**Background**

Small press shops and packing lines still move blanks and cartons by hand from press to press and onto pallets. They need a floor-mounted, four-axis palletizing robot arm. A specialist maker will sell it through dealers, who mount it, set it up and carry the spares. The maker runs a machining and assembly shop.

**Goals**

- Carry 10 kg (100 N at the tool) at 2400 mm from the waist axis.
- Keep the tool level over the whole travel, within half a degree.
- Turn at least 140 degrees each way at the waist and 270 at the tool.
- Reach at least 130 degrees a second at the waist and 320 at the tool.
- Return to a taught point within 0.2 mm.
- Run 5000 hours before a drive unit is replaced.
- Hold its position when power fails, and restart without a new reference run.

**Constraints**

- Volume: 200 a year.
- Factory cost: at most 9,000 euros without the control cabinet.
- Mass: 275 kg, for the dealers' lifting gear.
- Supply: 220 V single phase, 4 kW.
- Floor: existing pedestals take four M16 screws on a rectangle of 290 by 414 mm.
- Tools: customers' grippers follow the 100 mm pitch circle of ISO 9409-1, with M8 screws.
- Surroundings: oil mist and metal dust, inside a fenced cell.
- If control fails, the waist and the arm's joints must be stopped mechanically. Whatever wears there must be changeable without dismantling the arm.
- Tooling must pay for itself within 400 arms, and two fitters build each one.

The designer's answer:

**What 10 kg at 2.4 m asks for**

The payload itself is modest. What costs torque is the machine's own weight, held far out, so every kilogram beyond the elbow has to earn its place.

I put the shoulder 200 mm ahead of the waist axis and 500 up. The lower arm is 950 long, the forearm 1050, and the tool axis lies 232 ahead of the wrist pivot. With the lower arm 75 degrees forward and the forearm level, the reach is 200 + 950 sin 75° + 1050 + 232 = 2399.6 mm, the rated 2400 in round figures.

**Keeping the tool level without a motor**

I could drive the wrist's pitch. A drive like the tool axis's weighs 4.7 + 1.8 = 6.5 kg. At the wrist pivot, 1.97 m from the shoulder, it would add 6.5 × 9.81 × 1.97 = 126 N m there, and the price of a fifth motor and reducer. Two passive parallelograms do the job instead. A rear rod of 950 runs from a fixed post to a bell crank on the elbow's axis, and a top rod of 1050 runs from the crank to the wrist. The crank's arms are 405 and 295 long.

The price is a limit on travel, since a parallelogram must not go flat. The upper one would do so at 35 degrees of forearm rise, so I stop it at 19. There the top rod still has a lever of 295 sin 16° = 81 mm. The rated load asks 100 × 0.232 = 23 N m about the wrist pivot, which is 285 N in the rod. An error of 0.1 mm in the top rod's length tilts the tool there by 0.1/81, or 0.07 degrees. Both eyes of each rod are therefore bored in one setting from each side.

For the elbow I weigh a motor at the shoulder with a drive rod against a motor in the forearm's root. The first takes 16.5 kg off the elbow and saves 16.5 × 9.81 × 0.918 = 149 N m at the shoulder. It also needs room for a second reducer at the shoulder, another crank and another rod with its pivots. I drive the elbow directly, for the cost and for the two fitters' time.

**Four drives against their loads**

All four motors run at 3000 rpm through cycloidal reducers. I take 0.88 for efficiency.

- Waist: 118:1 gives 152.5 degrees a second, 992 N m rated and 2483 peak. I estimate 300 kg m² at full reach, so top speed takes at least 2.66 × 300 / 2483 = 0.32 s.
- Shoulder: 121:1. The motor could give 18.6 × 121 × 0.88 = 1980 N m, but over its full life at top speed the reducer bears only 1376. The payload takes 10 × 9.81 × 1.97 = 193. With the links I estimate 1353. That is the tightest margin in the machine.
- Elbow: 94:1 gives 596 N m, against an estimated 480.
- Tool: 50:1 gives 360 degrees a second and 56 N m. A 10 kg sheet 600 mm square has 0.6 kg m², so the rated torque brings it to top speed in 6.28 × 0.6 / 56 = 0.07 s.

The waist reducer's own bearings carry the robot and bear a tilting moment of 3920 N m. I estimate 3650 when the waist swings near full reach, and only if the controller holds the shoulder to 2100 N m there. The reducer is hollow, so that the cables rise through a tube of 52 bore on the axis. Its motor stands off-centre and drives a centre gear through a pinion.

Every motor has a brake and an absolute encoder. A lithium cell in the base keeps the turn counts. It sits on the back of a small cover, so it is changed from outside.

**Iron below, aluminium above**

The base is grey iron and the turret ductile iron. They are cheap, stiff and damped, and their weight loads neither shoulder nor elbow. All the links above are A356 aluminium, because iron in the same walls would weigh 2.7 times as much and the shoulder has nothing to spare.

At 200 a year metal dies would not pay back within 400 arms, so all nine large pieces are sand castings. That asks for 1.5 degrees of draft, cored rooms with openings to hold and clear the cores, and pads wherever a cutter works. The lower arm is a closed box with 10 mm walls, and the forearm a tapering one with 7 to 8.

Six M14 screws on a 132 circle hold the lower arm to its reducer. The peak of 2700 N m is 41 kN at that radius, or 6.8 kN a screw. At a friction of 0.15 each needs 45 kN of preload, which an M14 of class 8.8 gives, before I count the twelve M8 screws beside them.

Pins, stub and wrist shaft are turned from 42CrMo4. Six pivots turn on pairs of taper rollers set with shims, since play there would show at the tool. The sheet pieces are laser cut, so they need no press tools. The split liner where the harness slides is sintered from PA12, which gives its rounded lips without a mould.

**When the control fails**

Polyurethane buffers sit in lugs on the outside of the links, where they unscrew by hand. At the waist a steel pin in the base meets a dog on the turret 1.7 degrees past 160. The drive's peak is 2483 / 0.184 = 13.5 kN. In the dog's neck of 28 by 20 that makes about 13.5 kN × 58 mm / 2613 mm³ = 300 MPa, below the yield of S355. In a run-away I want this neck to bend before the pin or the iron socket suffers, because the dog changes from outside, while the pin's screw is reached only from under the base.

Shoulder and elbow stop 3 degrees past their ranges. The rise stop acts between forearm and crank, so its force runs through the rear rod into the post and spares the top rod and the wrist.

**Cables and air**

One 22 mm harness for elbow, tool, valves and air goes up the waist tube, through the lower arm, over the crank and into a junction block in the forearm. It is gripped at each link, with slack between. The cables in the tube are of a kind that bears a twist of 360 degrees a metre. Valves and vacuum switch sit on the forearm under a hood. Lip seals and O-rings keep grease in and dust out.

**Building it and looking after it**

The turret is built on the bench with its reducer and cable tube, then set on the base. Next come the shoulder drive and the lower arm. Three sunk screws hold the finished forearm until the crank stub's nine are in. Wrist, top rod and crank follow, then the rear rod. The post goes on last and closes the linkage, and two dowels fix its place. The waist motor, harness and covers finish the job. Each reducer has a grease inlet and outlet, and an M16 thread in the forearm's root takes an eye bolt for lifting.

**Check against the brief**

- Reach: 2399.6 mm, 0.4 short, so met only in round figures. Payload: the elbow suffices by estimate. The shoulder has only 2% in hand and the waist's bearings 7, even with the shoulder's torque held as above, so neither is shown. Both sums must be redone with the links' real masses before release; then to be tested under load.
- Level tool: the geometry holds it; half a degree is to be tested.
- Travel: the joints give 160 degrees each way at the waist and 300 at the tool; how the cables in the waist tube bear that twist is to be tested.
- Speed: met by gearing, 152.5 and 360 degrees a second against 130 and 320.
- Repeatability: to be tested, once the drives' lost motion is worked out. The waist's pinion and centre gear alone have 0.2 mm of play, or 0.2 / 79.5 / 36.75 × 2400 = 0.16 mm at the tool.
- 5000 hours: the reducers are rated for 6000, but the shoulder has about 23 N m in hand; its mean torque over a working cycle has to be worked out, and the life to be tested.
- Power failure and restart: brakes and buffered encoders on all four axes; holding to be tested.
- Mass: missed. I estimate 314 kg. An aluminium base would save some 30 and still miss, so the turret must be cast in aluminium too: it need give only 9 more, which 15 kg of its iron would do (15 × (1 − 1/2.7) = 9). Walls, threads and the stop pin's socket have to be worked out again for both, and the first arm weighed.
- Supply: the voltage suits. The motors' ratings add up to 6.3 kW, so the controller must hold the draw to 4; to be tested.
- Pedestal: met, four M16 on 290 by 414.
- Tool pattern: met. The M8 holes and dowel hole lie on the 100 circle, round the standard's centring recess of 63. Proud heads on the six M10 screws that hold the flange would leave no room for it, so the flange is 36 deep and the heads lie 1 below the recess's floor. Their bores leave two opposite arcs of 88 degrees of its wall, one of them notched for a grease plug. Across these arcs a gripper's play grows only by 1 / sin 44° = 1.44, so it still centres. The flange is of aluminium, with the M8 threads 16 deep: in steel it would weigh 2.05 kg more, and 2.05 × 9.81 × 1.97 = 40 N m is more than the shoulder has in hand.
- Oil mist and dust: to be tested. Only the connector plate has a gasket in the model; the other covers need one first, and the three 64 mm core holes under the forearm, which stand open to the junction block's room, need caps.
- Stops: pads change from outside. The run-on cases are sums only and need a type test. After a full-speed crash the lower arm's lug must be inspected, and the forearm's horn may take a local set. Both are cast on, so damage there means a new link, against the brief: they must be made strong enough, or screwed on, before release.
- Cost: not costed; parts and hours must be priced against the 9,000 euros before release. Passive levelling, sand castings and laser-cut covers serve it; aluminium below may add to it.
- Tooling: not costed; patterns instead of dies serve it. Patterns, core boxes and jigs have yet to be priced and spread over 400 arms.
- Two fitters: not shown; the hours for 200 arms a year and the heaviest lifts have to be worked out.

Two more weak spots are mine. The tool cannot come nearer the waist axis than about 880 mm. In the lowest pose the top rod clears the rise buffer by only about 5 mm, to be measured on the first arm; if the shoulder or elbow runs on there, the rod strikes that buffer before the joint meets its own stop. The forearm's fall must end against a stop on the crank over 10 degrees sooner, so that the rod stays clear even when a buffer like the rise stop's gives 30 mm at a radius of 165. The lower arm sweeps the place where the rise stop's horn would meet it, so room has still to be found and its weight counted at the shoulder; failing that, the elbow must close less, at the cost of low reach.

**Too heavy for the hoist, and a rod in the way**

The model that follows still has the iron turret and base, and lacks the stop for the forearm's fall. The arm can't be released before its weight is put right and the rod stays clear in every run-on.

design.py (build123d, millimetres) builds the pieces and their assembly, and ends with product, the parts list, where each made piece names the folder of its shop programs. Its other words: bodies: what moves as one, the first standing still; joins: how the copies of a body hold; joints: a tree, each at 0 in the pose drawn; loops: pins that close a linkage; couples: gears, screws, belts and cables; cables: drawn only; order: each copy with the way it comes from, and how far; show: about six seconds of the product at work; stands: false if it is held, hung or bolted down; mounted: what a wall, door or bench holds; yearly: how many are made in a year; spec: the ratings, loads, sizes and flows of such a product; drives: what moves each axis; tools: tool points with their payload. Part 1 of 5:

FILE: design.py
"""Four-axis palletizing and press-tending robot: 2400 mm reach, 10 kg payload."""

import math
from collections import namedtuple
from functools import cache

from build123d import *


# ---------------------------------------------------------------- axes and links
SHOULDER_AHEAD, SHOULDER_HEIGHT = 200, 500
ARM_LENGTH, FOREARM_LENGTH, TOOL_AHEAD = 950, 1050, 232
REAR_CRANK, REAR_CRANK_ANGLE = 405, 23
FRONT_CRANK, FRONT_CRANK_ANGLE = 295, 145
WAIST_TURN, ARM_LEAN, FOREARM_RISE = 5, 5, 3
ANCHOR_DEPTH = 19  # how far the floor screws go into their anchors
WAIST_RANGE, TOOL_RANGE = 160, 300
SHOULDER_BACK, SHOULDER_FORWARD, ELBOW_CLOSE, ELBOW_OPEN = 35, 75, 25, 75
RISE_STOP = 19  # the forearm's rise at which it meets a stop on the crank, 16 degrees before the upper parallelogram is flat

# ---------------------------------------------------------------- shop standards
DRAFT, POCKET_DRAFT = 1.5, 8
PRINT = 25  # how far a cored room runs on past its casting
LEAD_IN = 0.8
PLAY, GRIP = 0.04, 0.025  # off a spigot's diameter; on a bearing's journal (m6)
SQUEEZE, SLIDE, LIGHT_GRIP = 0.05, 0.02, 0.01  # off a bearing's seat in aluminium (P7); play of a ring that must slide (H7, g6); on the journal of a thin ring (k5)
WIDE_PLAY, CASE_ROOM = 0.1, 2  # off a spigot whose seat is too wide for the boring head; on the recess for a reducer's flange
DOWEL, PIN_DOWEL = (8, 20), (5, 10)  # each is pressed in by half its length
DIAMOND_HEAD, DIAMOND_LAND, DIAMOND_WAIST = 7.95, 2, 6  # a diamond pin has a dowel's shank; its head across the lands, their width, and the head across its relief
CORD, GROOVE_DEPTH, GROOVE_WIDTH = 2, 1.5, 2.8  # O-rings, squeezed by a quarter
PITCH = {3: 0.5, 4: 0.7, 5: 0.8, 6: 1, 8: 1.25, 10: 1.5, 12: 1.75, 14: 2, 16: 2, 20: 2.5}
CLEARANCE = {3: 3.4, 4: 4.5, 5: 5.5, 6: 6.6, 8: 9, 10: 11, 12: 13.5, 14: 15.5, 16: 17.5}
CAP_HEAD = {3: 5.5, 4: 7, 5: 8.5, 6: 10, 8: 13, 10: 16, 12: 18, 14: 21, 16: 24}  # ISO 4762
BUTTON_HEAD = {3: (5.7, 1.65), 4: (7.6, 2.2), 5: (9.5, 2.75)}  # ISO 7380
DRILL_POINT = 140
UP, DOWN = Vector(0, 0, 1), Vector(0, 0, -1)
X_WAY, Y_WAY = Vector(1, 0, 0), Vector(0, 1, 0)


def polar(radius, angle, z=0):
    return Vector(radius * math.cos(math.radians(angle)), radius * math.sin(math.radians(angle)), z)


def evenly(count, first=0):
    return [first + 360 * k / count for k in range(count)]


def grouped(middles, spread):
    return [middle + step for middle in middles for step in spread]


def ring(place, circle, angles, z=0):
    """Points on a pitch circle round the z axis of a place."""
    return [(place * Pos(polar(circle / 2, angle, z))).position for angle in angles]


def grid(place, xs, ys, z=0):
    return [(place * Pos(x, y, z)).position for x in xs for y in ys]


def along(place, z=0):
    return (place * Pos(0, 0, z)).position


def way_of(place):
    return Plane(place).z_dir


def facing(point, way):
    return Location(Plane(point, z_dir=way))


# Links are drawn in the arm's plane: X to the rear, Y up, Z out of that plane toward the side with the rods.
HERE, FLIP, UPRIGHT = Location(), Rot(180, 0, 0), Rot(-90, 0, 0)
REAR_TIP, FRONT_TIP = Pos(polar(REAR_CRANK, REAR_CRANK_ANGLE)), Pos(polar(FRONT_CRANK, FRONT_CRANK_ANGLE))
HUB = Pos(-SHOULDER_AHEAD, SHOULDER_HEIGHT)
GROUND = Pos(0, 0, ANCHOR_DEPTH)  # the floor that the robot is bolted to; z = 0 is at the screws' tips
BASE = GROUND * Rot(0, 0, -WAIST_TURN)
TURRET = GROUND * Location(Plane.XZ)
ARM = TURRET * HUB * Rot(0, 0, 90 - ARM_LEAN)
POST = TURRET * HUB * REAR_TIP
REAR_ROD = POST * Rot(0, 0, 90 - ARM_LEAN)
CRANK = TURRET * HUB * Pos(polar(ARM_LENGTH, 90 - ARM_LEAN))
FOREARM = CRANK * Rot(0, 0, -FOREARM_RISE)
TOP_ROD = CRANK * FRONT_TIP * Rot(0, 0, -FOREARM_RISE)
WRIST = CRANK * Pos(polar(FOREARM_LENGTH, 180 - FOREARM_RISE))
ARM_TOP, NOSE = Pos(ARM_LENGTH, 0), Pos(-FOREARM_LENGTH, 0)

# ---------------------------------------------------------------- bought drives, by their catalogue sizes
# A reducer's output face is z = 0 and its body lies below; the flange's seat is at z = -seat.
# life is the torque for 6000 h at 15 rpm, starts the most that it bears in starting and stopping. In the output's face lie a dowel hole and a grease way.
# Ratios and hole patterns are those of a special order, and the cycloidal discs are left out
Reducer = namedtuple("Reducer", "name ratio output bore spigot flange thick seat length gap circle count screw taps dowel way grams life starts")
Taps, Spot, Seal = namedtuple("Taps", "m circle angles depth"), namedtuple("Spot", "circle angle"), namedtuple("Seal", "bore outer width")
SHOULDER_GROUPS = evenly(3, 76)
WAIST_REDUCER = Reducer("hollow cycloidal reducer size 120C, 1176 N m, tilting moment 3920 N m, with centre gear", 36.75, 199, 76, 210, 250, 24, 49, 70, 7, 233, 14, 10,
                        [Taps(12, 150, grouped(evenly(3), (-20, 0, 20)), 21), Taps(4, 73, evenly(4, 45), 9)], Spot(150, 180), Spot(172, -70), 19500, 1176, 2940)
SHOULDER_REDUCER = Reducer("cycloidal reducer size 160N, 121:1, 1600 N m, with input gear", 121, 186, 51, 202, 238, 26, 56, 104, 12, 221, 12, 10,
                           [Taps(14, 132, grouped(SHOULDER_GROUPS, (-12, 12)), 22), Taps(8, 170, grouped(SHOULDER_GROUPS, (-31, -19, 19, 31)), 17)], Spot(132, 256), Spot(126, 140), 22100, 1600, 4000)
ELBOW_REDUCER = Reducer("cycloidal reducer size 80N, 94:1, 784 N m, with input gear", 94, 140, 33, 160, 190, 24, 52, 74, 12, 175, 16, 8,
                        [Taps(10, 120, grouped(evenly(3), (-20, 0, 20)), 19), Taps(10, 76, evenly(3), 19)], Spot(120, 60), Spot(116, 180), 9300, 784, 1960)
TOOL_REDUCER = Reducer("cycloidal reducer size 20E, 50:1, 167 N m, with input gear", 50, 105, 27, 124, 145, 20, 49, 65, 7, 135, 16, 6,
                       [Taps(10, 66, grouped(evenly(2), (-30, 0, 30)), 18)], Spot(66, 270), Spot(66, 90), 4700, 167, 410)
PILOT, ARM_PILOT = 5, 8  # how deep an output sits in its link: on an upright axis, and in the lower arm
# A motor's flange face is z = 0 and its shaft points up; stator, brake and encoder are lengths below it.
Motor = namedtuple("Motor", "name frame flange spigot pilot circle screw shaft reach key end_screw seal stator brake encoder cap rated peak grams")
SERVO = "3000 rpm at most, oil seal, 24 V brake, absolute encoder, thermal protector"
WAIST_MOTOR = Motor(f"AC servo motor 130 frame, high inertia, 220 V 1.5 kW 9.55 N m, {SERVO}", 130, 12, 110, 5, 145, 8, 22, 55, 6, 8, Seal(30, 47, 7), 135, 48, 42, 80, 9.55, 23.9, 10500)
SHOULDER_MOTOR = Motor(f"AC servo motor 180 frame, 220 V 2.9 kW 18.6 N m, {SERVO}", 180, 20, 114.3, 4, 200, 12, 35, 65, 10, 8, Seal(45, 62, 8), 140, 56, 32, 172, 18.6, 45.1, 19500)
ELBOW_MOTOR = Motor(f"AC servo motor 130 frame, 220 V 1.5 kW 7.2 N m, {SERVO}", 130, 12, 110, 5, 145, 8, 22, 55, 6, 8, Seal(30, 47, 7), 96, 32, 35, 80, 7.2, 21.5, 7200)
TOOL_MOTOR = Motor(f"AC servo motor 60 frame, 220 V 0.4 kW 1.27 N m, {SERVO}", 60, 7, 50, 3, 70, 5, 14, 30, 5, 5, Seal(20, 35, 7), 78, 30, 22, 56, 1.27, 3.8, 1800)
COLLAR = 8  # from a motor's flange to the shoulder of its shaft
EFFICIENCY = 0.88
Bearing = namedtuple("Bearing", "name bore outer width cone cup")
ROD_BEARING = Bearing("tapered roller bearing 30207", 35, 72, 18.25, 17, 15)
HUB_BEARING = Bearing("tapered roller bearing 32009", 45, 75, 20, 20, 15.5)
GEAR_BEARING = Bearing("ball bearing 6814 C3", 70, 90, 10, 10, 10)
ROD_SEAL, HUB_SEAL, TUBE_SEAL = Seal(52, 72, 7), Seal(55, 75, 8), Seal(60, 80, 8)
Clip = namedtuple("Clip", "at bore width screw reach")  # a P-clip round the x axis of its place, with its screw at y = -reach
CLIP_BAND, HARNESS, TOOL_LEAD = 3, 22, 6
TOOL_CLIP = Clip(HERE, 2 * TOOL_LEAD, 12, 5, 15)

# ---------------------------------------------------------------- end stops
# Polyurethane buffers with steel faces are screwed into cast lugs, where they are seen and are changed by hand.
Buffer = namedtuple("Buffer", "d height screw stud")
WAIST_BUFFER, SHOULDER_BUFFER, ELBOW_BUFFER = Buffer(25, 30, 6, 11), Buffer(50, 70, 10, 14), Buffer(50, 60, 10, 14)
# A stop's buffer has its face on the ray "tip" of its own link, or so far ahead of it, and looks anticlockwise (way 1) or clockwise (-1); its lug has draft from z = root.
Stop = namedtuple("Stop", "buffer radius z tip way root ahead", defaults=[0])
OVERRUN = 3  # degrees from the ends of the shoulder's and the elbow's range to their stops

# ---------------------------------------------------------------- base (its own frame: z up)
FOOT_HEIGHT, FOOT_RELIEF, FLOOR_SCREWS = 34, 18, ((-145, 145), (-207, 207))
SOLE, SOLE_HEIGHT = 72, 2  # the pads that it stands on
FOOT_SIDE = [(-221, -160, 60), (-172, -258, 36), (-104, -262, 30), (-78, -240, 10), (78, -240, 10), (104, -262, 30), (172, -258, 36), (206, -160, 60)]
DRUM_RADIUS, DRUM_HEIGHT, BASE_WALL = 205, 147, 8
RING_RADIUS, RING_HEIGHT, WELL_RADIUS = 169, 170, 134
PAD_LENGTH, PAD_REACH, PAD_HEIGHT = 140, 238, 73
TAIL_END, TAIL_HALF, TAIL_UNDER, TAIL_RAMP, TAIL_STEP, TAIL_HEIGHT, TAIL_CLEAR = 290, 160, 10, 188, 226, 185, 218
RAMP_ROOM = 13  # from the tail's ramp back to the cored room under it
WAIST_SEAT, WAIST_UNDER, BASE_HOLE = 125, 103, 90
RIB_SPAN, RIB_FOOT, RIB_THICK = (90, 220), 22, 9  # the ribs run from under the reducer's seat into the walls of drum and tail, and down into the foot
STOP_CIRCLE, STOP_PIN, STOP_TOP, STOP_CHAMFER = 184, 20, 173, 3  # the turret's dog gives way before this pin or its socket does
STOP_SUNK, STOP_NOSE, STOP_BOSS, STOP_FLOOR = 60, (15, 5), 70, 11
ZERO_CIRCLE, ZERO_ANGLE, DRAIN_HEIGHT = 202, 36, 112  # the waist is pinned there to zero it, straight ahead; its grease leaves by a drilling at that height
PANEL_SIZE, PANEL_WINDOW, PANEL_SCREWS = (264, 144), (240, 104), ((-120, 0, 120), (-62, 62))
PANEL = Location(Plane((TAIL_END + 3, 0, 100), x_dir=(0, 1, 0), z_dir=(1, 0, 0)))
BASE_CLIP = Clip(Pos(160, 0, 61), 34, 20, 8, 29)  # it grips the bundle, and keeps the waist's twist off the sockets
BASE_EARTH = Pos(160, -64, 100) * FLIP
SUMP_FRONT, SUMP_SCREWS, SUMP_THICK = 210, ((222, 276), (-143, 143)), 4

# ---------------------------------------------------------------- turret
SKIRT_UNDER, SKIRT_FOOT, SKIRT_BEVEL, SKIRT_KNEE, SKIRT_RADIUS, DECK, TURRET_WALL = 173, 170, (181, 186), 243, 197, 266, 9
HUB_RADIUS, WALL_FACE, WALL_BACK, HUB_BACK = 150, 68, 42, -15
HUB_RECESS = 260  # round the shoulder reducer's flange
COLUMN = [(-320, 417), (-176, 266), (-176, 258), (-92, 258), (-92, 420)]
COLUMN_PAD = [(-252, 372), (-274, 350, 5), (-228, 302, 5), (-204, 324)]
COLUMN_POCKET = [(-174, 285, 12), (-174, 342, 12), (-228, 342, 12)]  # cored from the far side; the webs beside it carry the waist's torque
FRAME = [(-150, 258), (140, 258), (140, 466), (112, 497, 20), (-150, 500)]
FRAME_POCKET = [(11, 484, 10), (121, 481, 14), (121, 296, 14), (46, 296, 10), (42, 362, 45), (11, 394, 15)]
FRAME_WINDOW = [(44, 457, 7), (113, 456, 7), (112, 345, 40), (103, 316, 14), (77, 316, 14), (74, 366, 30), (44, 393, 12)]
BRACKET = [(127, 258), (143, 258), (222, 369, 15), (224, 457, 8), (212, 470, 8), (127, 472, 6)]
BRACKET_RECESS = [(137, 387, 7), (212, 387, 7), (213, 462, 7), (137, 463, 7)]
BRACKET_POCKET = [(136, 373, 8), (198, 373, 10), (136, 288, 7)]
BRACKET_FACE, BRACKET_BACK, POST_SEAT = 95, 56, 72
POST_SCREWS, POST_DOWELS = ((158, 196), (407, 431, 455)), ((177,), (419, 443))
POST_NEST = [(141, 386, 11), (250, 386), (250, 495), (141, 495)]
ARCH, ARCH_RADIUS, SLOT, SLOT_SIZE = Pos(-33, 335), 46, Pos(-130, 337), (52, 30)
CLAMP_SCREWS = ((-90,), (316, 344))
LUG_RADIUS, LUG_CIRCLE, LUG_ANGLE, LUG_FLARE, LUG_BLEND = 21, 160, 120, 25, 12  # zeroing lugs
# The shoulder's buffers strike the tops of two ledges on the hub. Their corners: out along the struck face, and anticlockwise from it.
FRONT_LEDGE, FRONT_LEDGE_SPAN = [(135, 0), (189, 0, 3), (176, 54, 5), (122, 76)], (38, WALL_FACE - 2)
REAR_LEDGE, REAR_LEDGE_SPAN = [(135, 0), (204, 0, 3), (206, -26), (135, -26)], (36, 62)
SKIRT_TAPS, SKIRT_TAP_HEIGHT = (-76, -104), 254  # for a hose guide; the robot is lifted by its forearm's root
GEAR_MODULE, PINION_TEETH, CENTRE_TEETH, BACKLASH = 1.5, 33, 106, 0.1
GEAR_CENTRES, MOTOR_BEARING = GEAR_MODULE * (PINION_TEETH + CENTRE_TEETH) / 2, 40
PINION_UNDER, PINION_WIDTH, PINION_HUB, PINION_ROOM = 218, 18, 40, 84
GEAR_ROOF, GEAR_TOP, SEAL_SEAT, MOTOR_PAD = 240, 250, 261, 276
GEAR_SEAT = GEAR_TOP + 2  # a wave spring in this gap takes up the stack of reducer, gear and turret
TUBE_BORE, TUBE_FLANGE, TUBE_FLANGE_THICK = 52, 84, 6
# The dog is screwed to a pad on the skirt's rear; its buffers pass 6 over the drum, and meet the stop pin 1.7 degrees past the range.
# Its neck bears the drive's peak (13.5 kN) unharmed. In a run-away it bends at 22 to 31 kN and takes up the swing; the dog is then changed from outside.
SKIRT_FLAT, DOG_SEAT, DOG_THICK, DOG_PAD, DOG_BOSS = 171, 176, 20, (120, 36), 28
DOG_UNDER, DOG_FOOT, DOG_NECK, DOG_HEAD, DOG_SCREWS, DOG_SUNK = DRUM_HEIGHT + 6, (44, 27), 28, (116, 34), ((-41, 41), (247,)), 6
BUFFER_CIRCLE, BUFFER_ANGLE = 187, 10.5  # where the middles of the dog's buffers lie
WAIST_LUG_UNDER, WAIST_LUG_THICK, WAIST_LUG_RADIUS = STOP_TOP + 6, 18, 10  # for the waist's zeroing pin
TURRET_CLIP = Clip(Pos(-5, 425, WALL_BACK - HARNESS / 2 - CLIP_BAND) * Rot(0, 0, -90), HARNESS, 15, 6, 22)  # for the leads of the waist and shoulder motors
WAIST_AXIS = UPRIGHT  # the world's axes, seen in the turret's frame
WAIST_MOTOR_AT = UPRIGHT * Rot(0, 0, MOTOR_BEARING) * Pos(GEAR_CENTRES, 0, MOTOR_PAD) * FLIP
WAIST_CASE_AT = UPRIGHT * Pos(0, 0, WAIST_SEAT) * Rot(0, 0, MOTOR_BEARING + 180 / WAIST_REDUCER.count) * FLIP
PLATE_D, PLATE_THICK, PLATE_SPIGOT, PLATE_CIRCLE = 280, 41, (232, 7), 256
SHOULDER_MOTOR_TURN = 110
CLAMP_HEIGHT, CLAMP_MIDDLE, CLAMP_SPAN, CLAMP_STEP, CLAMP_OUT, CLAMP_SHEET = 48, 330, (-100, -16), -76, 38, 3
GROMMET_AT, GROMMET_HOLE = -44, 30

# ---------------------------------------------------------------- lower arm (X along it, Y toward the front)
ARM_PARTING, ARM_BACK, ARM_FACE, ARM_WALL = 105, 70, 205, 10
# along, half width, back, face, bevel
ARM_ROWS = [(60, 108, 74, 205, 16), (130, 99, 76, 205, 15), (220, 90, 82, 205, 14), (330, 80, 90, 205, 13), (440, 75, 93, 205, 13), (560, 74, 93, 205, 13),
            (690, 80, 86, 205, 14), (760, 87, 77, 189, 26), (830, 98, 69, 167, 40), (900, 114, 65, 143, 24)]
ARM_HOLLOW = (136, 814)
SCOOP = [(-62, 124), (136, ARM_FACE)]  # the slope of the shoulder hub: along, out
SHOULDER_POCKETS = [(-200, 175), (-62, 175), (-62, 112), (86, 112, 22), (86, 48, 12), (20, 28), (30, -10), (98, 8, 12), (114, -40, 16), (47, -102), (40, -175), (-200, -175)]
BOSS_FACE, BOSS_RADIUS, BOSS_BORE, BOSS_LOBES = 164, 40, 62, (18, -100)
TOP_HUB_RADIUS, TOP_HUB_BACK, RECESS_RADIUS = 135, 62, 122
TOP_SLOPE = [(815, 171), (1090, 122)]
TOP_LUG, TOP_LUG_RADIUS = Pos(ARM_LENGTH - 56, 148), 17
SCREW_SEAT, STUB_SEAT, SHOULDER_FACE, ELBOW_FACE = 102, 98, ARM_BACK + ARM_PILOT, TOP_HUB_BACK + ARM_PILOT
ARM_WASHERS = {14: (15, 24, 2.5), 8: (8.4, 15, 1.6)}  # ISO 7092, hardened
HOLDING_SEAT, STUB_DOWEL = 87, Spot(120, 300)  # three sunk screws hold the forearm before the stub goes on
Cover = namedtuple("Cover", "at length width corner screws window")
ARM_COVER = Cover(Pos(378, 0, ARM_FACE + 1.5), 120, 98, 16, ((-44, 44), (-36, 36)), (84, 56))
COVER_THICK = 2
ARM_BOSS = 110  # a pad on the back wall behind the cover, for a clip and an earth screw
ARM_CLIP, ARM_EARTH = Clip(Pos(358, -8, ARM_BOSS + HARNESS / 2 + CLIP_BAND) * FLIP, HARNESS, 15, 6, 22), Pos(392, 15, ARM_BOSS)
# A lug on the arm's back carries both buffers of the shoulder; each takes 780 J in half its height, where the arm brings 710 J at full reach and speed.
FORWARD_STOP, BACK_STOP = Stop(SHOULDER_BUFFER, 180, 47, 18, 1, ARM_PARTING), Stop(SHOULDER_BUFFER, 180, 47, -46, -1, ARM_PARTING)
SHOULDER_LUG_SPAN, SHOULDER_LUG_ROOT, SHOULDER_LUG_BED = (142, 214), (76, 4), [(110, -110), (240, -110), (240, 25, 20), (190, 40, 20), (110, 40)]  # along its seats; its plinth and fillet; the thick wall under it
# A lug on the elbow hub's rear carries the buffer that ends the elbow's closing, and is struck by the one that ends its opening.
CLOSING_STOP = Stop(ELBOW_BUFFER, 162, 42, -164, -1, ARM_PARTING)
ELBOW_LUG_SPAN, ELBOW_LUG_FACE, ELBOW_LUG_ROOM = (108, 192), (124, 186), TOP_HUB_RADIUS + 3  # along its seat and along its struck face; its distance from the axis
FLARE, FLARE_BACK, FLARE_SLOPE = [(725, -70), (785, -122, 30), (852, -156), (884, -105), (840, -70)], 70, [(120, 115), (170, 43)]  # it joins that lug to the flank; the slope: to the rear, out
FRONT_STEP, FRONT_STEP_BACK = [(105, 64), (156, 64, 5), (156, 100, 3), (105, 107)], 73
BUFFER_RIM = 1  # how far a lug stands out past its buffer
# The harness slides in the upper way, through a liner of two halves with rounded lips
WAY_AT, WAY_SIZE, WAY_DEPTH, WAY_NICHE = Location(Plane((824, 0, 131), x_dir=(0, 1, 0), z_dir=(1, 0, 0))), (74, 42), 10, (122, 52)
LINER_FLANGE, LINER_THICK, LINER_THROAT, LINER_PLAY, LINER_SCREWS = (116, 48), 8, (58, 28), 1.5, ((-49, 49), (0,))

# ---------------------------------------------------------------- forearm (it runs along -X)
FOREARM_HALF, FOREARM_DEPTH, FOREARM_TAPER, FOREARM_WALL = 50, 84, 2, 7
ROOT_RADIUS, ROOT_FACE, NOSE_RADIUS = 128, 58, 50
ROOT_POCKET, ROOT_FLOOR, ELBOW_MOTOR_PAD, ELBOW_MOTOR_SEAT = 116, -26, 88, -36
CORE_HOLES, CORE_HOLE = (248, 608, 916), 64
HARNESS_HOLE, HARNESS_HOLE_SIZE, NOSE_PLUG = 156, 44, 988
LEAD_HOLE, LEAD_HOLE_SIZE = 215, 36  # for the elbow motor's leads
HOSE_SLOT, HOSE_SLOT_SIZE = Vector(-1002, -48, -25), (36, 14)
# A crest on the root carries the buffer that ends the elbow's opening; a horn on the crest reaches across to the crank with the one that ends the rise.
# That buffer and the horn lie parallel to the forearm, so that the top rod passes over them when the forearm hangs at its lowest.
OPENING_STOP, RISING_STOP = Stop(ELBOW_BUFFER, 162, 42, 47, -1, 0), Stop(ELBOW_BUFFER, 165, 142, 90, -1, 142, 43)
RISE_FACE = Rot(0, 0, RISING_STOP.tip) * Pos(0, -RISING_STOP.ahead)  # X runs out along that buffer's face
CREST_SPAN, CREST_BACK, CREST_FACE, HORN_SPAN, HUB_ROOM = (100, 190), -24, 68, (141, 187), 6
# The horn and its foot, seen along their ray: anticlockwise from the buffer's face, and out. They lean clear of the eye bolt
HORN = [(2, 2, 5), (27, 2, 8), (104, 104, 20), (104, 140, 12), (74, 168, 8), (60, 168, 5), (60, 112, 8), (2, 62, 10)]
HORN_FOOT = [(16, 6), (26, 6, 3), (63, 54, 4), (16, 54)]
HEEL, HEEL_SPAN = [(115, 0), (184, 0, 4), (184, -11, 5), (115, -46)], (16, 56)  # it strikes the buffer that ends the closing
LIFT_ANGLE, LIFT_PAD = 100, 42  # for an M16 eye bolt; with the lower arm upright and the forearm level it stands over the centre of mass
FOREARM_COVER = Cover(Pos(-390, 0, FOREARM_HALF + 2), 118, 95, 14, ((-44, 44), (-37, 37)), (84, 56))
HOOD_ALONG, HOOD_LENGTH, HOOD_HALF, HOOD_HEIGHT, HOOD_CORNER, HOOD_SHEET = 701, 316, 50, 85, 34, 1.5
HOOD_SLOT, HOOD_HOLE, HOOD_FOOT = (-45, 40, 76), (-130, 19, 20), 66  # middle, width, height; middle, height, diameter
TRAY_SIZE, TRAY_THICK, TRAY_HOLE = (336, 132), 5, (-108, 44)
TRAY_SCREWS, HOOD_SCREWS = ((-142, 132), (-29, 29)), ((-90, 120), (-59, 59))
EJECTOR_SCREWS, VALVE_SCREWS = ((HOOD_SLOT[0],), (-8, 34)), ((21, 99), (0,))


def forearm_depth(distance):
    return FOREARM_DEPTH - distance * math.tan(math.radians(FOREARM_TAPER))


def on_top(distance, pad=0):
    """A place on the forearm's top wall, with z up."""
    return Pos(-distance, forearm_depth(distance) + pad) * Rot(0, 0, FOREARM_TAPER) * UPRIGHT


HOOD = on_top(HOOD_ALONG, 2)
NOSE_PAD, NOSE_CLIP_ASIDE = on_top(FOREARM_LENGTH, 7), 25
NOSE_CLIP = TOOL_CLIP._replace(at=NOSE_PAD * Pos(0, -NOSE_CLIP_ASIDE, TOOL_LEAD + CLIP_BAND) * FLIP)
LIFT_AT = facing(polar(ROOT_RADIUS + 2, LIFT_ANGLE), polar(1, LIFT_ANGLE))
JUNCTION_AT, JUNCTION_SIZE, JUNCTION_SCREWS = on_top(-FOREARM_COVER.at.position.X), (60, 50, 44), ((-18, 18), (0,))  # the harness plugs in there, behind the covers

# ---------------------------------------------------------------- crank, rods and post
EYE_RADIUS, EYE_BACK, EYE_FACE, EYE_CIRCLE, EYE_SHOULDER = 49.5, 108, 168, 85, 62
BAR_BACK, BAR_FACE, ROD_POCKET_DEPTH = 122, 158, 11
TOP_POCKET_AXIS, TOP_WEB_HOLE = 10, 303
TOP_BAR, TOP_POCKETS, TOP_POCKET_MIDDLE, TOP_POCKET_WIDTH = (-14, 32), ((20, 150), (171, 269), (289, 423)), 540, 27
ROD_BOW, ROD_WIDTH, ROD_END_WIDTH, ROD_POCKETS, ROD_POCKET_WIDTH, ROD_PADS = 60, 66, 54, ((139, 432), (508, 801)), 42, (110, 470, 830)
CRANK_PARTING, CRANK_BACK, CRANK_FACE, CRANK_WEB = 198, 175, 221, 10
TIP_RADIUS, TIP_BACK, TIP_FACE, TIP_RECESS, TIP_SEAT = 47, 171, 224, 76, 211
CRANK_HUB_RADIUS, CRANK_HUB_BACK, CRANK_HUB_FACE, CRANK_ARCH = 53, 150, 230, 88
CRANK_OUTLINE = [(-233, 212), (140, 135, 600), (360, 200), (377, 114), (200, 92, 200), (32, -38), (-31, -42), (-270, 131)]
CRANK_POCKET = [(-188, 191, 8), (140, 124, 600), (322, 177, 10), (322, 120, 10), (196, 103, 200), (62, -1, 5), (48, 34, 30), (0, 66, 55), (-55, 14, 8), (-208, 125, 6), (-184, 160, 40)]
CRANK_WINDOW = [(-203, 124, 5), (-170, 168, 14), (-108, 152, 14), (-106, 54, 4)]
# The forearm's rise ends against a dog on the crank's back. There the rear arm is solid, and a spine joins it to the hub
CRANK_DOG, CRANK_DOG_END = [(143, 0, 4), (177, 0, 4), (150, -63, 8), (134, -23, 8)], 125
CRANK_SOLID, CRANK_SPINE, CRANK_SPINE_END = 58, [(28, -38), (108, 24, 8), (92, 66, 14), (30, 30)], CRANK_HUB_BACK + 4
Tie = namedtuple("Tie", "at rim span harness")  # on the crank's edge, X outward; the depth that it goes round, and the back and face there; the harness's middle (out, across)
TIE_WIDTH, TIE_THICK = 4.8, 1.3
UPPER_TIE, LOWER_TIE = Tie(Pos(-122, 189.5) * Rot(0, 0, 78), 33.5, (CRANK_BACK, CRANK_FACE), (14, 200)), Tie(Pos(82.5, 1) * Rot(0, 0, -52), 52.5, (CRANK_SPINE_END, CRANK_PARTING), (5, 235))
POST_PARTING, POST_FACE, POST_FOOT_BACK, POST_HEAD_BACK, POST_HEAD_RADIUS, PIN_BOSS_FACE = 71, 88, 34, 70, 45, 105
POST_OUTLINE = [(-28, -266, 12), (38, -266, 12), (40, -180), (43, 0), (-43, 0), (-27, -90, 300), (-28, -180)]
# A rib and a boss on the post's back bear the rod's force when the forearm runs onto its stop
POST_RIB, POST_RIB_BACK, POST_BOSS_RADIUS, POST_BOSS_BACK = [(-17, -180), (34, -180), (34, -41, 6), (-17, -41, 6)], 44, 37, 57
POST_POCKET, POST_STEP = [(-16, -168, 9), (29, -168, 9), (32, -66, 9), (-16, -66, 9)], -182
PIN_SPIGOT, PIN_FLANGE, PIN_FLANGE_THICK, PIN_SUNK, PIN_CIRCLE, PIN_THREAD, PIN_WEB = 26, 70, 26, 24, 54, 20, 16
PIN_SEAT = PIN_BOSS_FACE - PIN_SUNK
SEAL_ROOM = 8  # from a rod eye's face to its bearing
STUB_FLANGE, STUB_THICK, STUB_SUNK, STUB_END = 160, 27, 11, 236
CRANK_BEARINGS, NUT_PITCH = (160, 224), 1.5  # outer ends of the pair
CAGE_ROOM = 68  # bore of all that lies against the cup of a hub bearing, to clear its cage
Cap = namedtuple("Cap", "d circle crown flange height spigot room")
ELBOW_CAP, WRIST_CAP = Cap(104, 86, 74, 10, 14, 3, 10), Cap(112, 96, 84, 8, 11, 3, 3)

# ---------------------------------------------------------------- wrist (origin on its pivot)
WRIST_HALF, WRIST_WALL, WRIST_FRONT, WRIST_UNDER, WRIST_FLOOR = 83, 12, -326, -108, 11
CHEEK_RADIUS, CHEEK_INNER, CHEEK_FACE = 58, 53, 86
WRIST_OUTLINE = [(WRIST_FRONT, WRIST_UNDER, 5), (-122, WRIST_UNDER, 30), (22, -54), (28, 48), (-228, 218, 25), (-284, 204, 25), (WRIST_FRONT, 70, 30)]
FAR_WALL_TOP, FAR_CORNER = 12, (16, 48)  # how far the corner is cut back along the side and along the front
WRIST_WINDOW = [(-276, 10, 18), (-180, 10, 18), (-180, 84, 18), (-276, 84, 22)]
WRIST_RELIEF, WRIST_RELIEF_DEPTH = [(-350, -130), (-180, -130), (-180, -61, 3), (-350, -61)], 5
TOOL_FACE, TOOL_MOTOR_SEAT, ADAPTER_THICK, ADAPTER_CIRCLE, WRIST_OPENING, WRIST_BOSS_TOP = -141, -58, 16, 107, 92, -47
FLANGE_D, FLANGE_THICK, FLANGE_SEAT = 134, 36, 12  # the heads of its six screws sit at that height, below the recess's floor
FLANGE_CIRCLE, FLANGE_RECESS = 100, (63, 8)  # ISO 9409-1-100-6-M8: a tool centres in the recess (H7) and is clocked by the dowel
TOOL_AT = Pos(-TOOL_AHEAD, TOOL_FACE) * Rot(90, 0, 0)
TOOL_MOTOR_AT = TOOL_AT * Pos(0, 0, TOOL_FACE - TOOL_MOTOR_SEAT)
FLOOR_HOLE, AIR_PORT = Vector(-143, WRIST_UNDER, 48), Vector(-138, WRIST_UNDER, -20)
WRIST_CLIP = TOOL_CLIP._replace(at=Pos(-154, 82, 54) * Rot(0, 0, 90))  # on a pad inside the near wall
TOOL_ZERO, TOOL_ZERO_HEIGHT = 6, -68  # a gauge with two pins zeroes the flange: holes in its rim and in the wrist's far wall


# ================================================================ features
def outline(corners):
    """A face from its corners (x, y), or (x, y, radius) where they are rounded."""
    with BuildSketch(mode=Mode.PRIVATE) as sketch:
        clockwise = sum(a[0] * b[1] - a[1] * b[0] for a, b in zip(corners, corners[1:] + corners[:1])) < 0
        Polygon(*[c[:2] for c in (corners[::-1] if clockwise else corners)], align=None)
        for x, y, radius in (c for c in corners if len(c) == 3):
            fillet(sketch.vertices().sort_by_distance((x, y, 0))[0], radius)
    return sketch.face()


def disc(radius, place=HERE):
    return Face(Wire.make_circle(radius)).moved(place)


def rounded_box(length, width, corner, place=HERE):
    return outline([(x * length / 2, y * width / 2, corner) for x, y in ((-1, -1), (1, -1), (1, 1), (-1, 1))]).moved(place)


def drafted(face, z0, z1, edge=0, draft=DRAFT):
    """The face at z0, drawn to z1 with draft; edge rounds the far rim."""
    face = face.moved(Pos(0, 0, -face.center().Z))
    solid = Solid.extrude_taper(face, (0, 0, abs(z1 - z0)), draft)
    if edge:
        solid = solid.fillet(edge, solid.faces().sort_by(Axis.Z)[-1].edges())
    return (solid if z1 > z0 else solid.mirror(Plane.XY)).moved(Pos(0, 0, z0))


def parted(face, z0, parting, z1, edge=0, draft=DRAFT):
    """A body that narrows both ways from the mould's parting."""
    return drafted(face, parting, z0, edge, draft).fuse(drafted(face, parting, z1, edge, draft))


def straight(face, z0, z1, place=HERE):
    return Solid.extrude(face.moved(Pos(0, 0, z0 - face.center().Z)), (0, 0, z1 - z0)).moved(place)


def rod(d, z0, z1, place=HERE):
    return Solid.make_cylinder(d / 2, abs(z1 - z0), Plane((0, 0, min(z0, z1)))).moved(place)


def spun(corners, place=HERE):
    """A solid of revolution from the corners (r, z) or (r, z, radius) of its half section."""
    return Solid.revolve(outline(corners).moved(Rot(90, 0, 0)), 360, Axis.Z).moved(place)


def above(line, width=800):
    """All that lies above a sloping plane, given by two points (x, z)."""
    (x0, z0), (x1, z1) = line
    far = [(x0 + k * (x1 - x0), z0 + k * (z1 - z0)) for k in (-0.05, 1.05)]
    top = max(z0, z1) + 300
    return straight(outline([*far, (far[1][0], top), (far[0][0], top)]), -width / 2, width / 2, Rot(90, 0, 0))


def chamfered(corners):
    """Corners (r, z, chamfer) of a turned section, with the chamfers cut."""
    points = []
    for before, corner, after in zip(corners[-1:] + corners, corners, corners[1:] + corners[:1]):
        here = Vector(*corner[:2])
        cut = [here + (Vector(*other[:2]) - here).normalized() * corner[2] for other in (before, after)] if len(corner) == 3 else [here]
        points += [(round(p.X, 4), round(p.Y, 4)) for p in cut]
    return points


def revolve_section(corners):
    """Feature: a turned body from its half section."""
    with BuildSketch(Plane.XZ, mode=Mode.PRIVATE) as section:
        Polygon(*chamfered(corners), align=None)
    revolve(section.sketch, Axis.Z)


# A row of a hole table: the holes' mouths, the way out of them, diameter and depth. Kinds:
# drill (blind), through, tap (blind), tap through, ream (blind), ream through, spot (flat floor), recess (milled), seat (bored, with a lead-in).
Holes = namedtuple("Holes", "kind mouths out d depth")


def pilot_depth(row):
    """How deep the drill's full diameter goes ahead of a tap or reamer."""
    return row.depth + (3 * PITCH[row.d] if row.kind == "tap" else 1.5)


def pilot_size(row):
    return round(row.d - PITCH[row.d], 2) if row.kind.startswith("tap") else round(row.d - 0.2, 1)


def hole_section(row):
    r, end = row.d / 2, -row.depth
    point = lambda radius, z: [(radius, z), (0, z - radius / math.tan(math.radians(DRILL_POINT / 2)))]
    if row.kind == "seat":
        return [(0, 0), (r + LEAD_IN, 0), (r, -LEAD_IN), (r, end), (0, end)]
    if row.kind in ("tap", "ream"):
        return [(0, 0), (r, 0), (r, end), (pilot_size(row) / 2, end), *point(pilot_size(row) / 2, -pilot_depth(row))]
    return [(0, 0), (r, 0), *(point(r, end) if row.kind == "drill" else [(r, end), (0, end)])]


def cut_holes(table):
    """Feature: all holes of a table."""
    for row in table:
        cutter = spun(hole_section(row))
        with Locations(*[facing(mouth, row.out) for mouth in row.mouths]):
            add(cutter, mode=Mode.SUBTRACT)


def coaxial(place, *steps):
    """Rows for a stepped bore into the z axis of a place; a step is (kind, diameter, z of its mouth, z of its floor)."""
    return [Holes(kind, [along(place, mouth)], way_of(place) * math.copysign(1, mouth - floor), d, abs(mouth - floor)) for kind, d, mouth, floor in steps]


def circled(kind, d, place, circle, angles, mouth, floor):
    """A row for holes on a pitch circle round the z axis of a place."""
    return Holes(kind, ring(place, circle, angles, mouth), way_of(place) * math.copysign(1, mouth - floor), d, abs(mouth - floor))


def spotted(kind, d, place, spot, mouth, floor):
    """A row for one hole round the z axis of a place."""
    return circled(kind, d, place, spot.circle, [spot.angle], mouth, floor)


def dowel_hole(place, spot, face, way, dowel=DOWEL, room=1):
    """Into a face, up (way 1) or down (-1) the z axis of a place; the hole that a dowel is pressed into has no room under it."""
    return spotted("ream", dowel[0], place, spot, face, face + way * (dowel[1] / 2 + room))


def tight(bearing):
    return bearing.outer - SQUEEZE


def sliding(bearing):
    return bearing.outer + SLIDE


def clip_foot(clip):
    """Where a clip's screw enters the casting, with z out of it."""
    return clip.at * Pos(0, -clip.reach, clip.bore / 2 + CLIP_BAND) * FLIP


def tap_at(place, m, depth):
    return Holes("tap", [place.position], way_of(place), m, depth)


def clip_pad(clip, depth):
    """The cast pad under a clip."""
    length = clip.reach + clip.bore / 2 + clip.width
    return straight(rounded_box(2 * clip.width, length, 6, Pos(0, clip.width - length / 2)), -depth, 0, clip_foot(clip))


def beside(angle, out, aside, *radius):
    """A corner that lies so far out along the ray of an angle, and so far anticlockwise from it."""
    point = polar(out, angle) + polar(aside, angle + 90)
    return (point.X, point.Y, *radius)


def struck(angle, corners):
    """The plan of a lug whose struck face lies on the ray of an angle."""
    return outline([beside(angle, *corner) for corner in corners])


def on_seat(stop, out, *radius):
    """A corner of a lug's plan, on the line of its buffer's seat."""
    return beside(stop.tip, out, -stop.way * (stop.buffer.height - stop.ahead - abs(stop.z - stop.root) * math.tan(math.radians(DRAFT))), *radius)


def buffer_seat(stop):
    """With z out of the lug; it leans with the lug's draft."""
    lean = math.tan(math.radians(DRAFT)) * ((stop.z > stop.root) - (stop.z < stop.root))
    return Rot(0, 0, stop.tip) * facing((stop.radius, -stop.way * (stop.buffer.height - stop.ahead), stop.z), Y_WAY * stop.way + UP * lean)


def buffer_tap(buffer, seat):
    return tap_at(seat, buffer.screw, buffer.stud + 3)


def lug_end(stop):
    """How far down a lug of the lower arm reaches."""
    return stop.z - stop.buffer.d / 2 - BUFFER_RIM


def case_taps(reducer, place, depth):
    return circled("tap", reducer.screw, place, reducer.circle, evenly(reducer.count), -reducer.seat, -reducer.seat - depth)


def motor_taps(motor, place, depth):
    """Blind, since the grease lies behind them."""
    return circled("tap", motor.screw, place, motor.circle, evenly(4, 45), 0, depth)


def cover_pad(cover):
    return drafted(rounded_box(cover.length + 3, cover.width + 3, cover.corner + 1.5, cover.at), cover.at.position.Z - 6, cover.at.position.Z)


def cover_window(cover, wall):
    return straight(rounded_box(*cover.window, 18), -wall - 5, PRINT, cover.at)


def cover_taps(cover, wall, side=HERE):
    return Holes("tap through", grid(side * cover.at, *cover.screws), way_of(side), 5, wall + 3)


# ================================================================ base
def both_sides(half):
    return half + [(c[0], -c[1], *c[2:]) for c in reversed(half)]


def drum_plan(inset=0):
    with BuildSketch(mode=Mode.PRIVATE) as plan:
        Circle(DRUM_RADIUS - inset)
        add(outline(both_sides([(0, inset - TAIL_HALF), (TAIL_END - inset, inset - TAIL_HALF, 8)])))
        fillet([v for v in plan.vertices() if 100 < v.X < 150], 120 + inset)
    return plan.face()

@cache
def base_shell():
    top, end = TAIL_HEIGHT + 1, TAIL_END + 1
    ramp = [(-end, DRUM_HEIGHT), (TAIL_RAMP, DRUM_HEIGHT, 20), (TAIL_STEP, TAIL_HEIGHT, 12), (end, TAIL_HEIGHT), (end, top + 1), (-end, top + 1)]
    with BuildPart() as base:
        add(drafted(drum_plan(), SOLE_HEIGHT, top))
        add(straight(outline(ramp), -end, end, Location(Plane.XZ)), mode=Mode.SUBTRACT)
        fillet(base.edges(Select.NEW), 4)
        add(spun([(0, DRUM_HEIGHT), (TAIL_CLEAR, DRUM_HEIGHT, 4), (TAIL_CLEAR + 4, top), (0, top)]), mode=Mode.SUBTRACT)
        add(drafted(outline(both_sides(FOOT_SIDE)), SOLE_HEIGHT, FOOT_HEIGHT, 4))
        fillet(base.edges().filter_by(lambda e: abs(e.center().Z - FOOT_HEIGHT) < 0.01 and e.geom_type == GeomType.CIRCLE and e.radius > DRUM_RADIUS - 5), 12)
        add(drafted(rounded_box(PAD_LENGTH, 2 * PAD_REACH, 5), 20, PAD_HEIGHT, 3))
        fillet(base.edges(Select.NEW).filter_by(lambda e: e.center().Z > FOOT_HEIGHT + 0.1), 7)
        add(drafted(disc(RING_RADIUS + 1), DRUM_HEIGHT - 5, RING_HEIGHT, 2))
        add(drafted(disc(WELL_RADIUS), RING_HEIGHT + 1, WAIST_SEAT + PILOT, 5, 3), mode=Mode.SUBTRACT)
        add(straight(rounded_box(*PANEL_SIZE, 10), -12, 0, PANEL))
        for spot in grid(HERE, *FLOOR_SCREWS):
            add(rod(SOLE, 0, SOLE_HEIGHT, Pos(spot)))
    return base.part


@cache
def base_rooms():
    inner, roof = DRUM_RADIUS - BASE_WALL - 1, DRUM_HEIGHT - BASE_WALL
    floor, half = WAIST_SEAT + PILOT - 12, TAIL_HALF - BASE_WALL - 4
    (near, far), top = RIB_SPAN, RING_HEIGHT - BASE_WALL
    rib = [(near, top), (near, WAIST_UNDER - 3), (inner, RIB_FOOT), (far, RIB_FOOT), (far, top)]
    with BuildPart() as under_ramp:  # the tail's room follows the ramp and the clearance round the turret
        add(straight(outline(both_sides([(TAIL_RAMP, 1 - half), (TAIL_END - 15, 1 - half, 8)])), roof - 5, TAIL_HEIGHT - BASE_WALL))
        add(above([(TAIL_RAMP + RAMP_ROOM - BASE_WALL - 5, roof - 5), (TAIL_STEP + RAMP_ROOM, TAIL_HEIGHT)]), mode=Mode.SUBTRACT)
        add(rod(2 * (TAIL_CLEAR + 4 + BASE_WALL), roof - 5, TAIL_HEIGHT), mode=Mode.SUBTRACT)
    with BuildPart() as room:
        add(spun([(0, -PRINT), (inner, -PRINT), (inner, 0), (inner - 3, roof, 6), (RING_RADIUS - 10, roof), (RING_RADIUS - 10, RING_HEIGHT - BASE_WALL, 6),
                  (WELL_RADIUS + 10, RING_HEIGHT - BASE_WALL, 6), (WELL_RADIUS + 8, floor, 8), (108, floor, 6), (98, WAIST_UNDER - 3, 6), (0, WAIST_UNDER - 3)]))
        add(rod(BASE_HOLE, WAIST_UNDER - 10, WAIST_SEAT + PRINT))
        add(straight(rounded_box(PAD_LENGTH - 24, 2 * PAD_REACH - 26, 8), -PRINT, PAD_HEIGHT - 11))
        add(straight(rounded_box(330, 2 * PAD_REACH - 22, 40, Pos(-5, 0)), -PRINT, FOOT_RELIEF))
        add(straight(outline(both_sides([(60, -half), (TAIL_END - 14, -half, 8)])), FOOT_HEIGHT, roof).cut(rod(2 * WELL_RADIUS + 30, 0, RING_HEIGHT)))
        add(straight(outline(both_sides([(SUMP_FRONT + 4, -half, 8), (TAIL_END - 14.5, -half + 0.5, 8)])), TAIL_UNDER + 12, FOOT_HEIGHT + 5))
        add(under_ramp.part)
        add(straight(outline(both_sides([(SUMP_FRONT + 12, 14 - half, 10), (TAIL_END - 24, 14 - half, 10)])), 0, FOOT_HEIGHT))
        add(drafted(outline(both_sides([(SUMP_FRONT - 2, -TAIL_HALF - 15), (TAIL_END + PRINT, -TAIL_HALF - 15)])), -PRINT, TAIL_UNDER))
        add(straight(rounded_box(*PANEL_WINDOW, 12), -30, 5, PANEL))
        for spot in grid(HERE, *FLOOR_SCREWS):  # solid under the floor screws
            add(rod(SOLE + 4, SOLE_HEIGHT, FOOT_HEIGHT, Pos(spot)), mode=Mode.SUBTRACT)
            add(rod(SOLE, 0, SOLE_HEIGHT, Pos(spot)), mode=Mode.SUBTRACT)
        for angle in evenly(4, 45):
            add(straight(outline(rib), -RIB_THICK / 2, RIB_THICK / 2, Rot(0, 0, angle) * Rot(90, 0, 0)), mode=Mode.SUBTRACT)
        for foot in (clip_foot(BASE_CLIP), BASE_EARTH):  # posts that hang from the roof
            add(rod(24, 0, foot.position.Z - RING_HEIGHT, foot), mode=Mode.SUBTRACT)
        add(rod(STOP_BOSS, -STOP_SUNK - STOP_FLOOR - 1, RING_HEIGHT - DRUM_HEIGHT, STOP_AT), mode=Mode.SUBTRACT)
        add(rod(26, roof - 14, DRUM_HEIGHT, Pos(polar(ZERO_CIRCLE, ZERO_ANGLE))), mode=Mode.SUBTRACT)
        add(rod(28, -DRAIN_DEPTH - 12, 0, DRAIN_AT), mode=Mode.SUBTRACT)
    return room.part


CARRIER_SCREWS = WAIST_REDUCER.taps[0]
WAIST_CARRIER_AT, STOP_AT = Pos(0, 0, WAIST_SEAT) * FLIP, Pos(-STOP_CIRCLE, 0, DRUM_HEIGHT)
DRAIN_MOUTH = DRUM_RADIUS - (DRAIN_HEIGHT - SOLE_HEIGHT) * math.tan(math.radians(DRAFT))
DRAIN_AT, DRAIN_DEPTH = facing(polar(DRAIN_MOUTH + 0.2, -WAIST_REDUCER.way.angle, DRAIN_HEIGHT), polar(1, -WAIST_REDUCER.way.angle)), round(DRAIN_MOUTH - WAIST_REDUCER.way.circle / 2)
BASE_HOLES = {
    "seat": [*coaxial(HERE, ("seat", WAIST_REDUCER.output, WAIST_SEAT + PILOT, WAIST_SEAT)), dowel_hole(WAIST_CARRIER_AT, WAIST_REDUCER.dowel, 0, 1),
             spotted("drill", 11, WAIST_CARRIER_AT, WAIST_REDUCER.way, 0, WAIST_SEAT - DRAIN_HEIGHT + 6), Holes("ream", [polar(ZERO_CIRCLE, ZERO_ANGLE, DRUM_HEIGHT)], UP, 8, 14),
             *coaxial(STOP_AT, ("spot", STOP_NOSE[0] + 1, 0, -STOP_SUNK), ("ream", STOP_PIN, 0, STOP_NOSE[1] - STOP_SUNK - 1))],
    "under": [circled("spot", 22, WAIST_CARRIER_AT, CARRIER_SCREWS.circle, CARRIER_SCREWS.angles, WAIST_SEAT - WAIST_UNDER + 4, WAIST_SEAT - WAIST_UNDER),
              Holes("tap", grid(HERE, *SUMP_SCREWS, TAIL_UNDER), DOWN, 4, 8), *coaxial(STOP_AT, ("spot", CAP_HEAD[8] + 2, -STOP_SUNK - STOP_FLOOR - 2, -STOP_SUNK - STOP_FLOOR))],
    "floor": [Holes("through", grid(HERE, *FLOOR_SCREWS, FOOT_HEIGHT), UP, CLEARANCE[16], FOOT_HEIGHT), Holes("spot", grid(HERE, *FLOOR_SCREWS, FOOT_HEIGHT + 1), UP, 38, 2)],
    "jig": [circled("through", CLEARANCE[12], WAIST_CARRIER_AT, CARRIER_SCREWS.circle, CARRIER_SCREWS.angles, 0, WAIST_SEAT - WAIST_UNDER + 4),
            *coaxial(STOP_AT, ("through", CLEARANCE[8], -STOP_SUNK - STOP_FLOOR, -STOP_SUNK)), *coaxial(DRAIN_AT, ("drill", 10, 0, -DRAIN_DEPTH), ("tap", 12, 0, -16)),
            Holes("tap through", grid(PANEL, *PANEL_SCREWS), X_WAY, 5, 19), tap_at(clip_foot(BASE_CLIP), BASE_CLIP.screw, 16), tap_at(BASE_EARTH, 6, 12)],
}
BASE_TABLE = [row for rows in BASE_HOLES.values() for row in rows]


def make_base():
    with BuildPart() as base:
        add(base_shell())
        add(base_rooms(), mode=Mode.SUBTRACT)
        cut_holes(BASE_TABLE)
    return base.part


# ================================================================ turret
def lug(place, radius, root, angle):
    """An ear round a point, flaring toward the hub that lies at that angle from it."""
    tip = radius / math.sin(math.radians(LUG_FLARE))
    half = (tip + root) * math.tan(math.radians(LUG_FLARE))
    return outline([(-tip, 0, radius), (root, half), (root, -half)]).moved(place * Rot(0, 0, angle))


TURRET_LUG, WAIST_LUG = HUB * Pos(polar(LUG_CIRCLE, 90 - ARM_LEAN + LUG_ANGLE)), Pos(polar(ZERO_CIRCLE, ZERO_ANGLE))
FRONT_LEDGE_ANGLE, REAR_LEDGE_ANGLE = FORWARD_STOP.tip + 90 + SHOULDER_FORWARD + OVERRUN, BACK_STOP.tip + 90 - SHOULDER_BACK - OVERRUN
DOG_AT = Location(Plane((DOG_SEAT, 0, 0), x_dir=(0, 0, -1), z_dir=(1, 0, 0)))


def dog_pad():
    return rounded_box(*DOG_PAD, 6, Pos(0, DOG_SCREWS[1][0]))


def behind_flat(x):
    """All of the skirt that lies further to the rear."""
    return straight(outline([(x, SKIRT_UNDER - PRINT), (x + 50, SKIRT_UNDER - PRINT), (x + 50, DECK + 10), (x, DECK + 10)]), -SKIRT_RADIUS, SKIRT_RADIUS)


@cache
def turret_shell():
    with BuildPart() as turret:
        add(spun([(0, SKIRT_UNDER), (SKIRT_FOOT, SKIRT_UNDER), (*SKIRT_BEVEL, 10), (SKIRT_RADIUS, SKIRT_KNEE, 60), (SKIRT_RADIUS, DECK, 4), (0, DECK + 5)], WAIST_AXIS))
        add(behind_flat(SKIRT_FLAT), mode=Mode.SUBTRACT)
        add(parted(disc(HUB_RADIUS, HUB), HUB_BACK, 0, WALL_FACE))
        add(parted(outline(COLUMN), HUB_BACK + 2, 0, WALL_FACE - 2, 5))
        add(parted(outline(COLUMN_PAD), HUB_BACK + 4, 0, 28, 3))
        add(drafted(struck(FRONT_LEDGE_ANGLE, FRONT_LEDGE), *FRONT_LEDGE_SPAN, 2).moved(HUB))
        add(drafted(outline(FRAME), WALL_BACK, WALL_FACE - 2, 3))
        add(drafted(outline(BRACKET), BRACKET_BACK, BRACKET_FACE, 2.5))
        add(drafted(outline(FRAME_POCKET), WALL_FACE, WALL_FACE - 13, 4, POCKET_DRAFT), mode=Mode.SUBTRACT)
        add(drafted(outline(FRAME_WINDOW), WALL_FACE, WALL_BACK - 1, 0, 2), mode=Mode.SUBTRACT)
        add(drafted(outline(BRACKET_RECESS), BRACKET_FACE + 1, BRACKET_FACE - 4, 1.5, POCKET_DRAFT), mode=Mode.SUBTRACT)
        add(drafted(outline(BRACKET_POCKET), BRACKET_FACE + 1, BRACKET_FACE - 16, 3, POCKET_DRAFT), mode=Mode.SUBTRACT)
        add(drafted(disc(ARCH_RADIUS, ARCH), WALL_FACE, WALL_BACK - 1, 0, 2), mode=Mode.SUBTRACT)
        add(straight(rounded_box(136, 136, 20), 0, 18, WAIST_MOTOR_AT))
        fillet(turret.edges().filter_by(lambda e: DECK - 1 < e.center().Y < DECK + 4 and e.center().Z > WALL_FACE - 8 and e.length > 20), 10)  # the walls' foot
        add(drafted(struck(REAR_LEDGE_ANGLE, REAR_LEDGE), *REAR_LEDGE_SPAN, 2).moved(HUB))
        add(straight(dog_pad(), SKIRT_FLAT - DOG_SEAT - 1, 0, DOG_AT))
        add(straight(lug(WAIST_LUG, WAIST_LUG_RADIUS, 32, ZERO_ANGLE + 180), WAIST_LUG_UNDER, WAIST_LUG_UNDER + WAIST_LUG_THICK, WAIST_AXIS))
    return turret.part
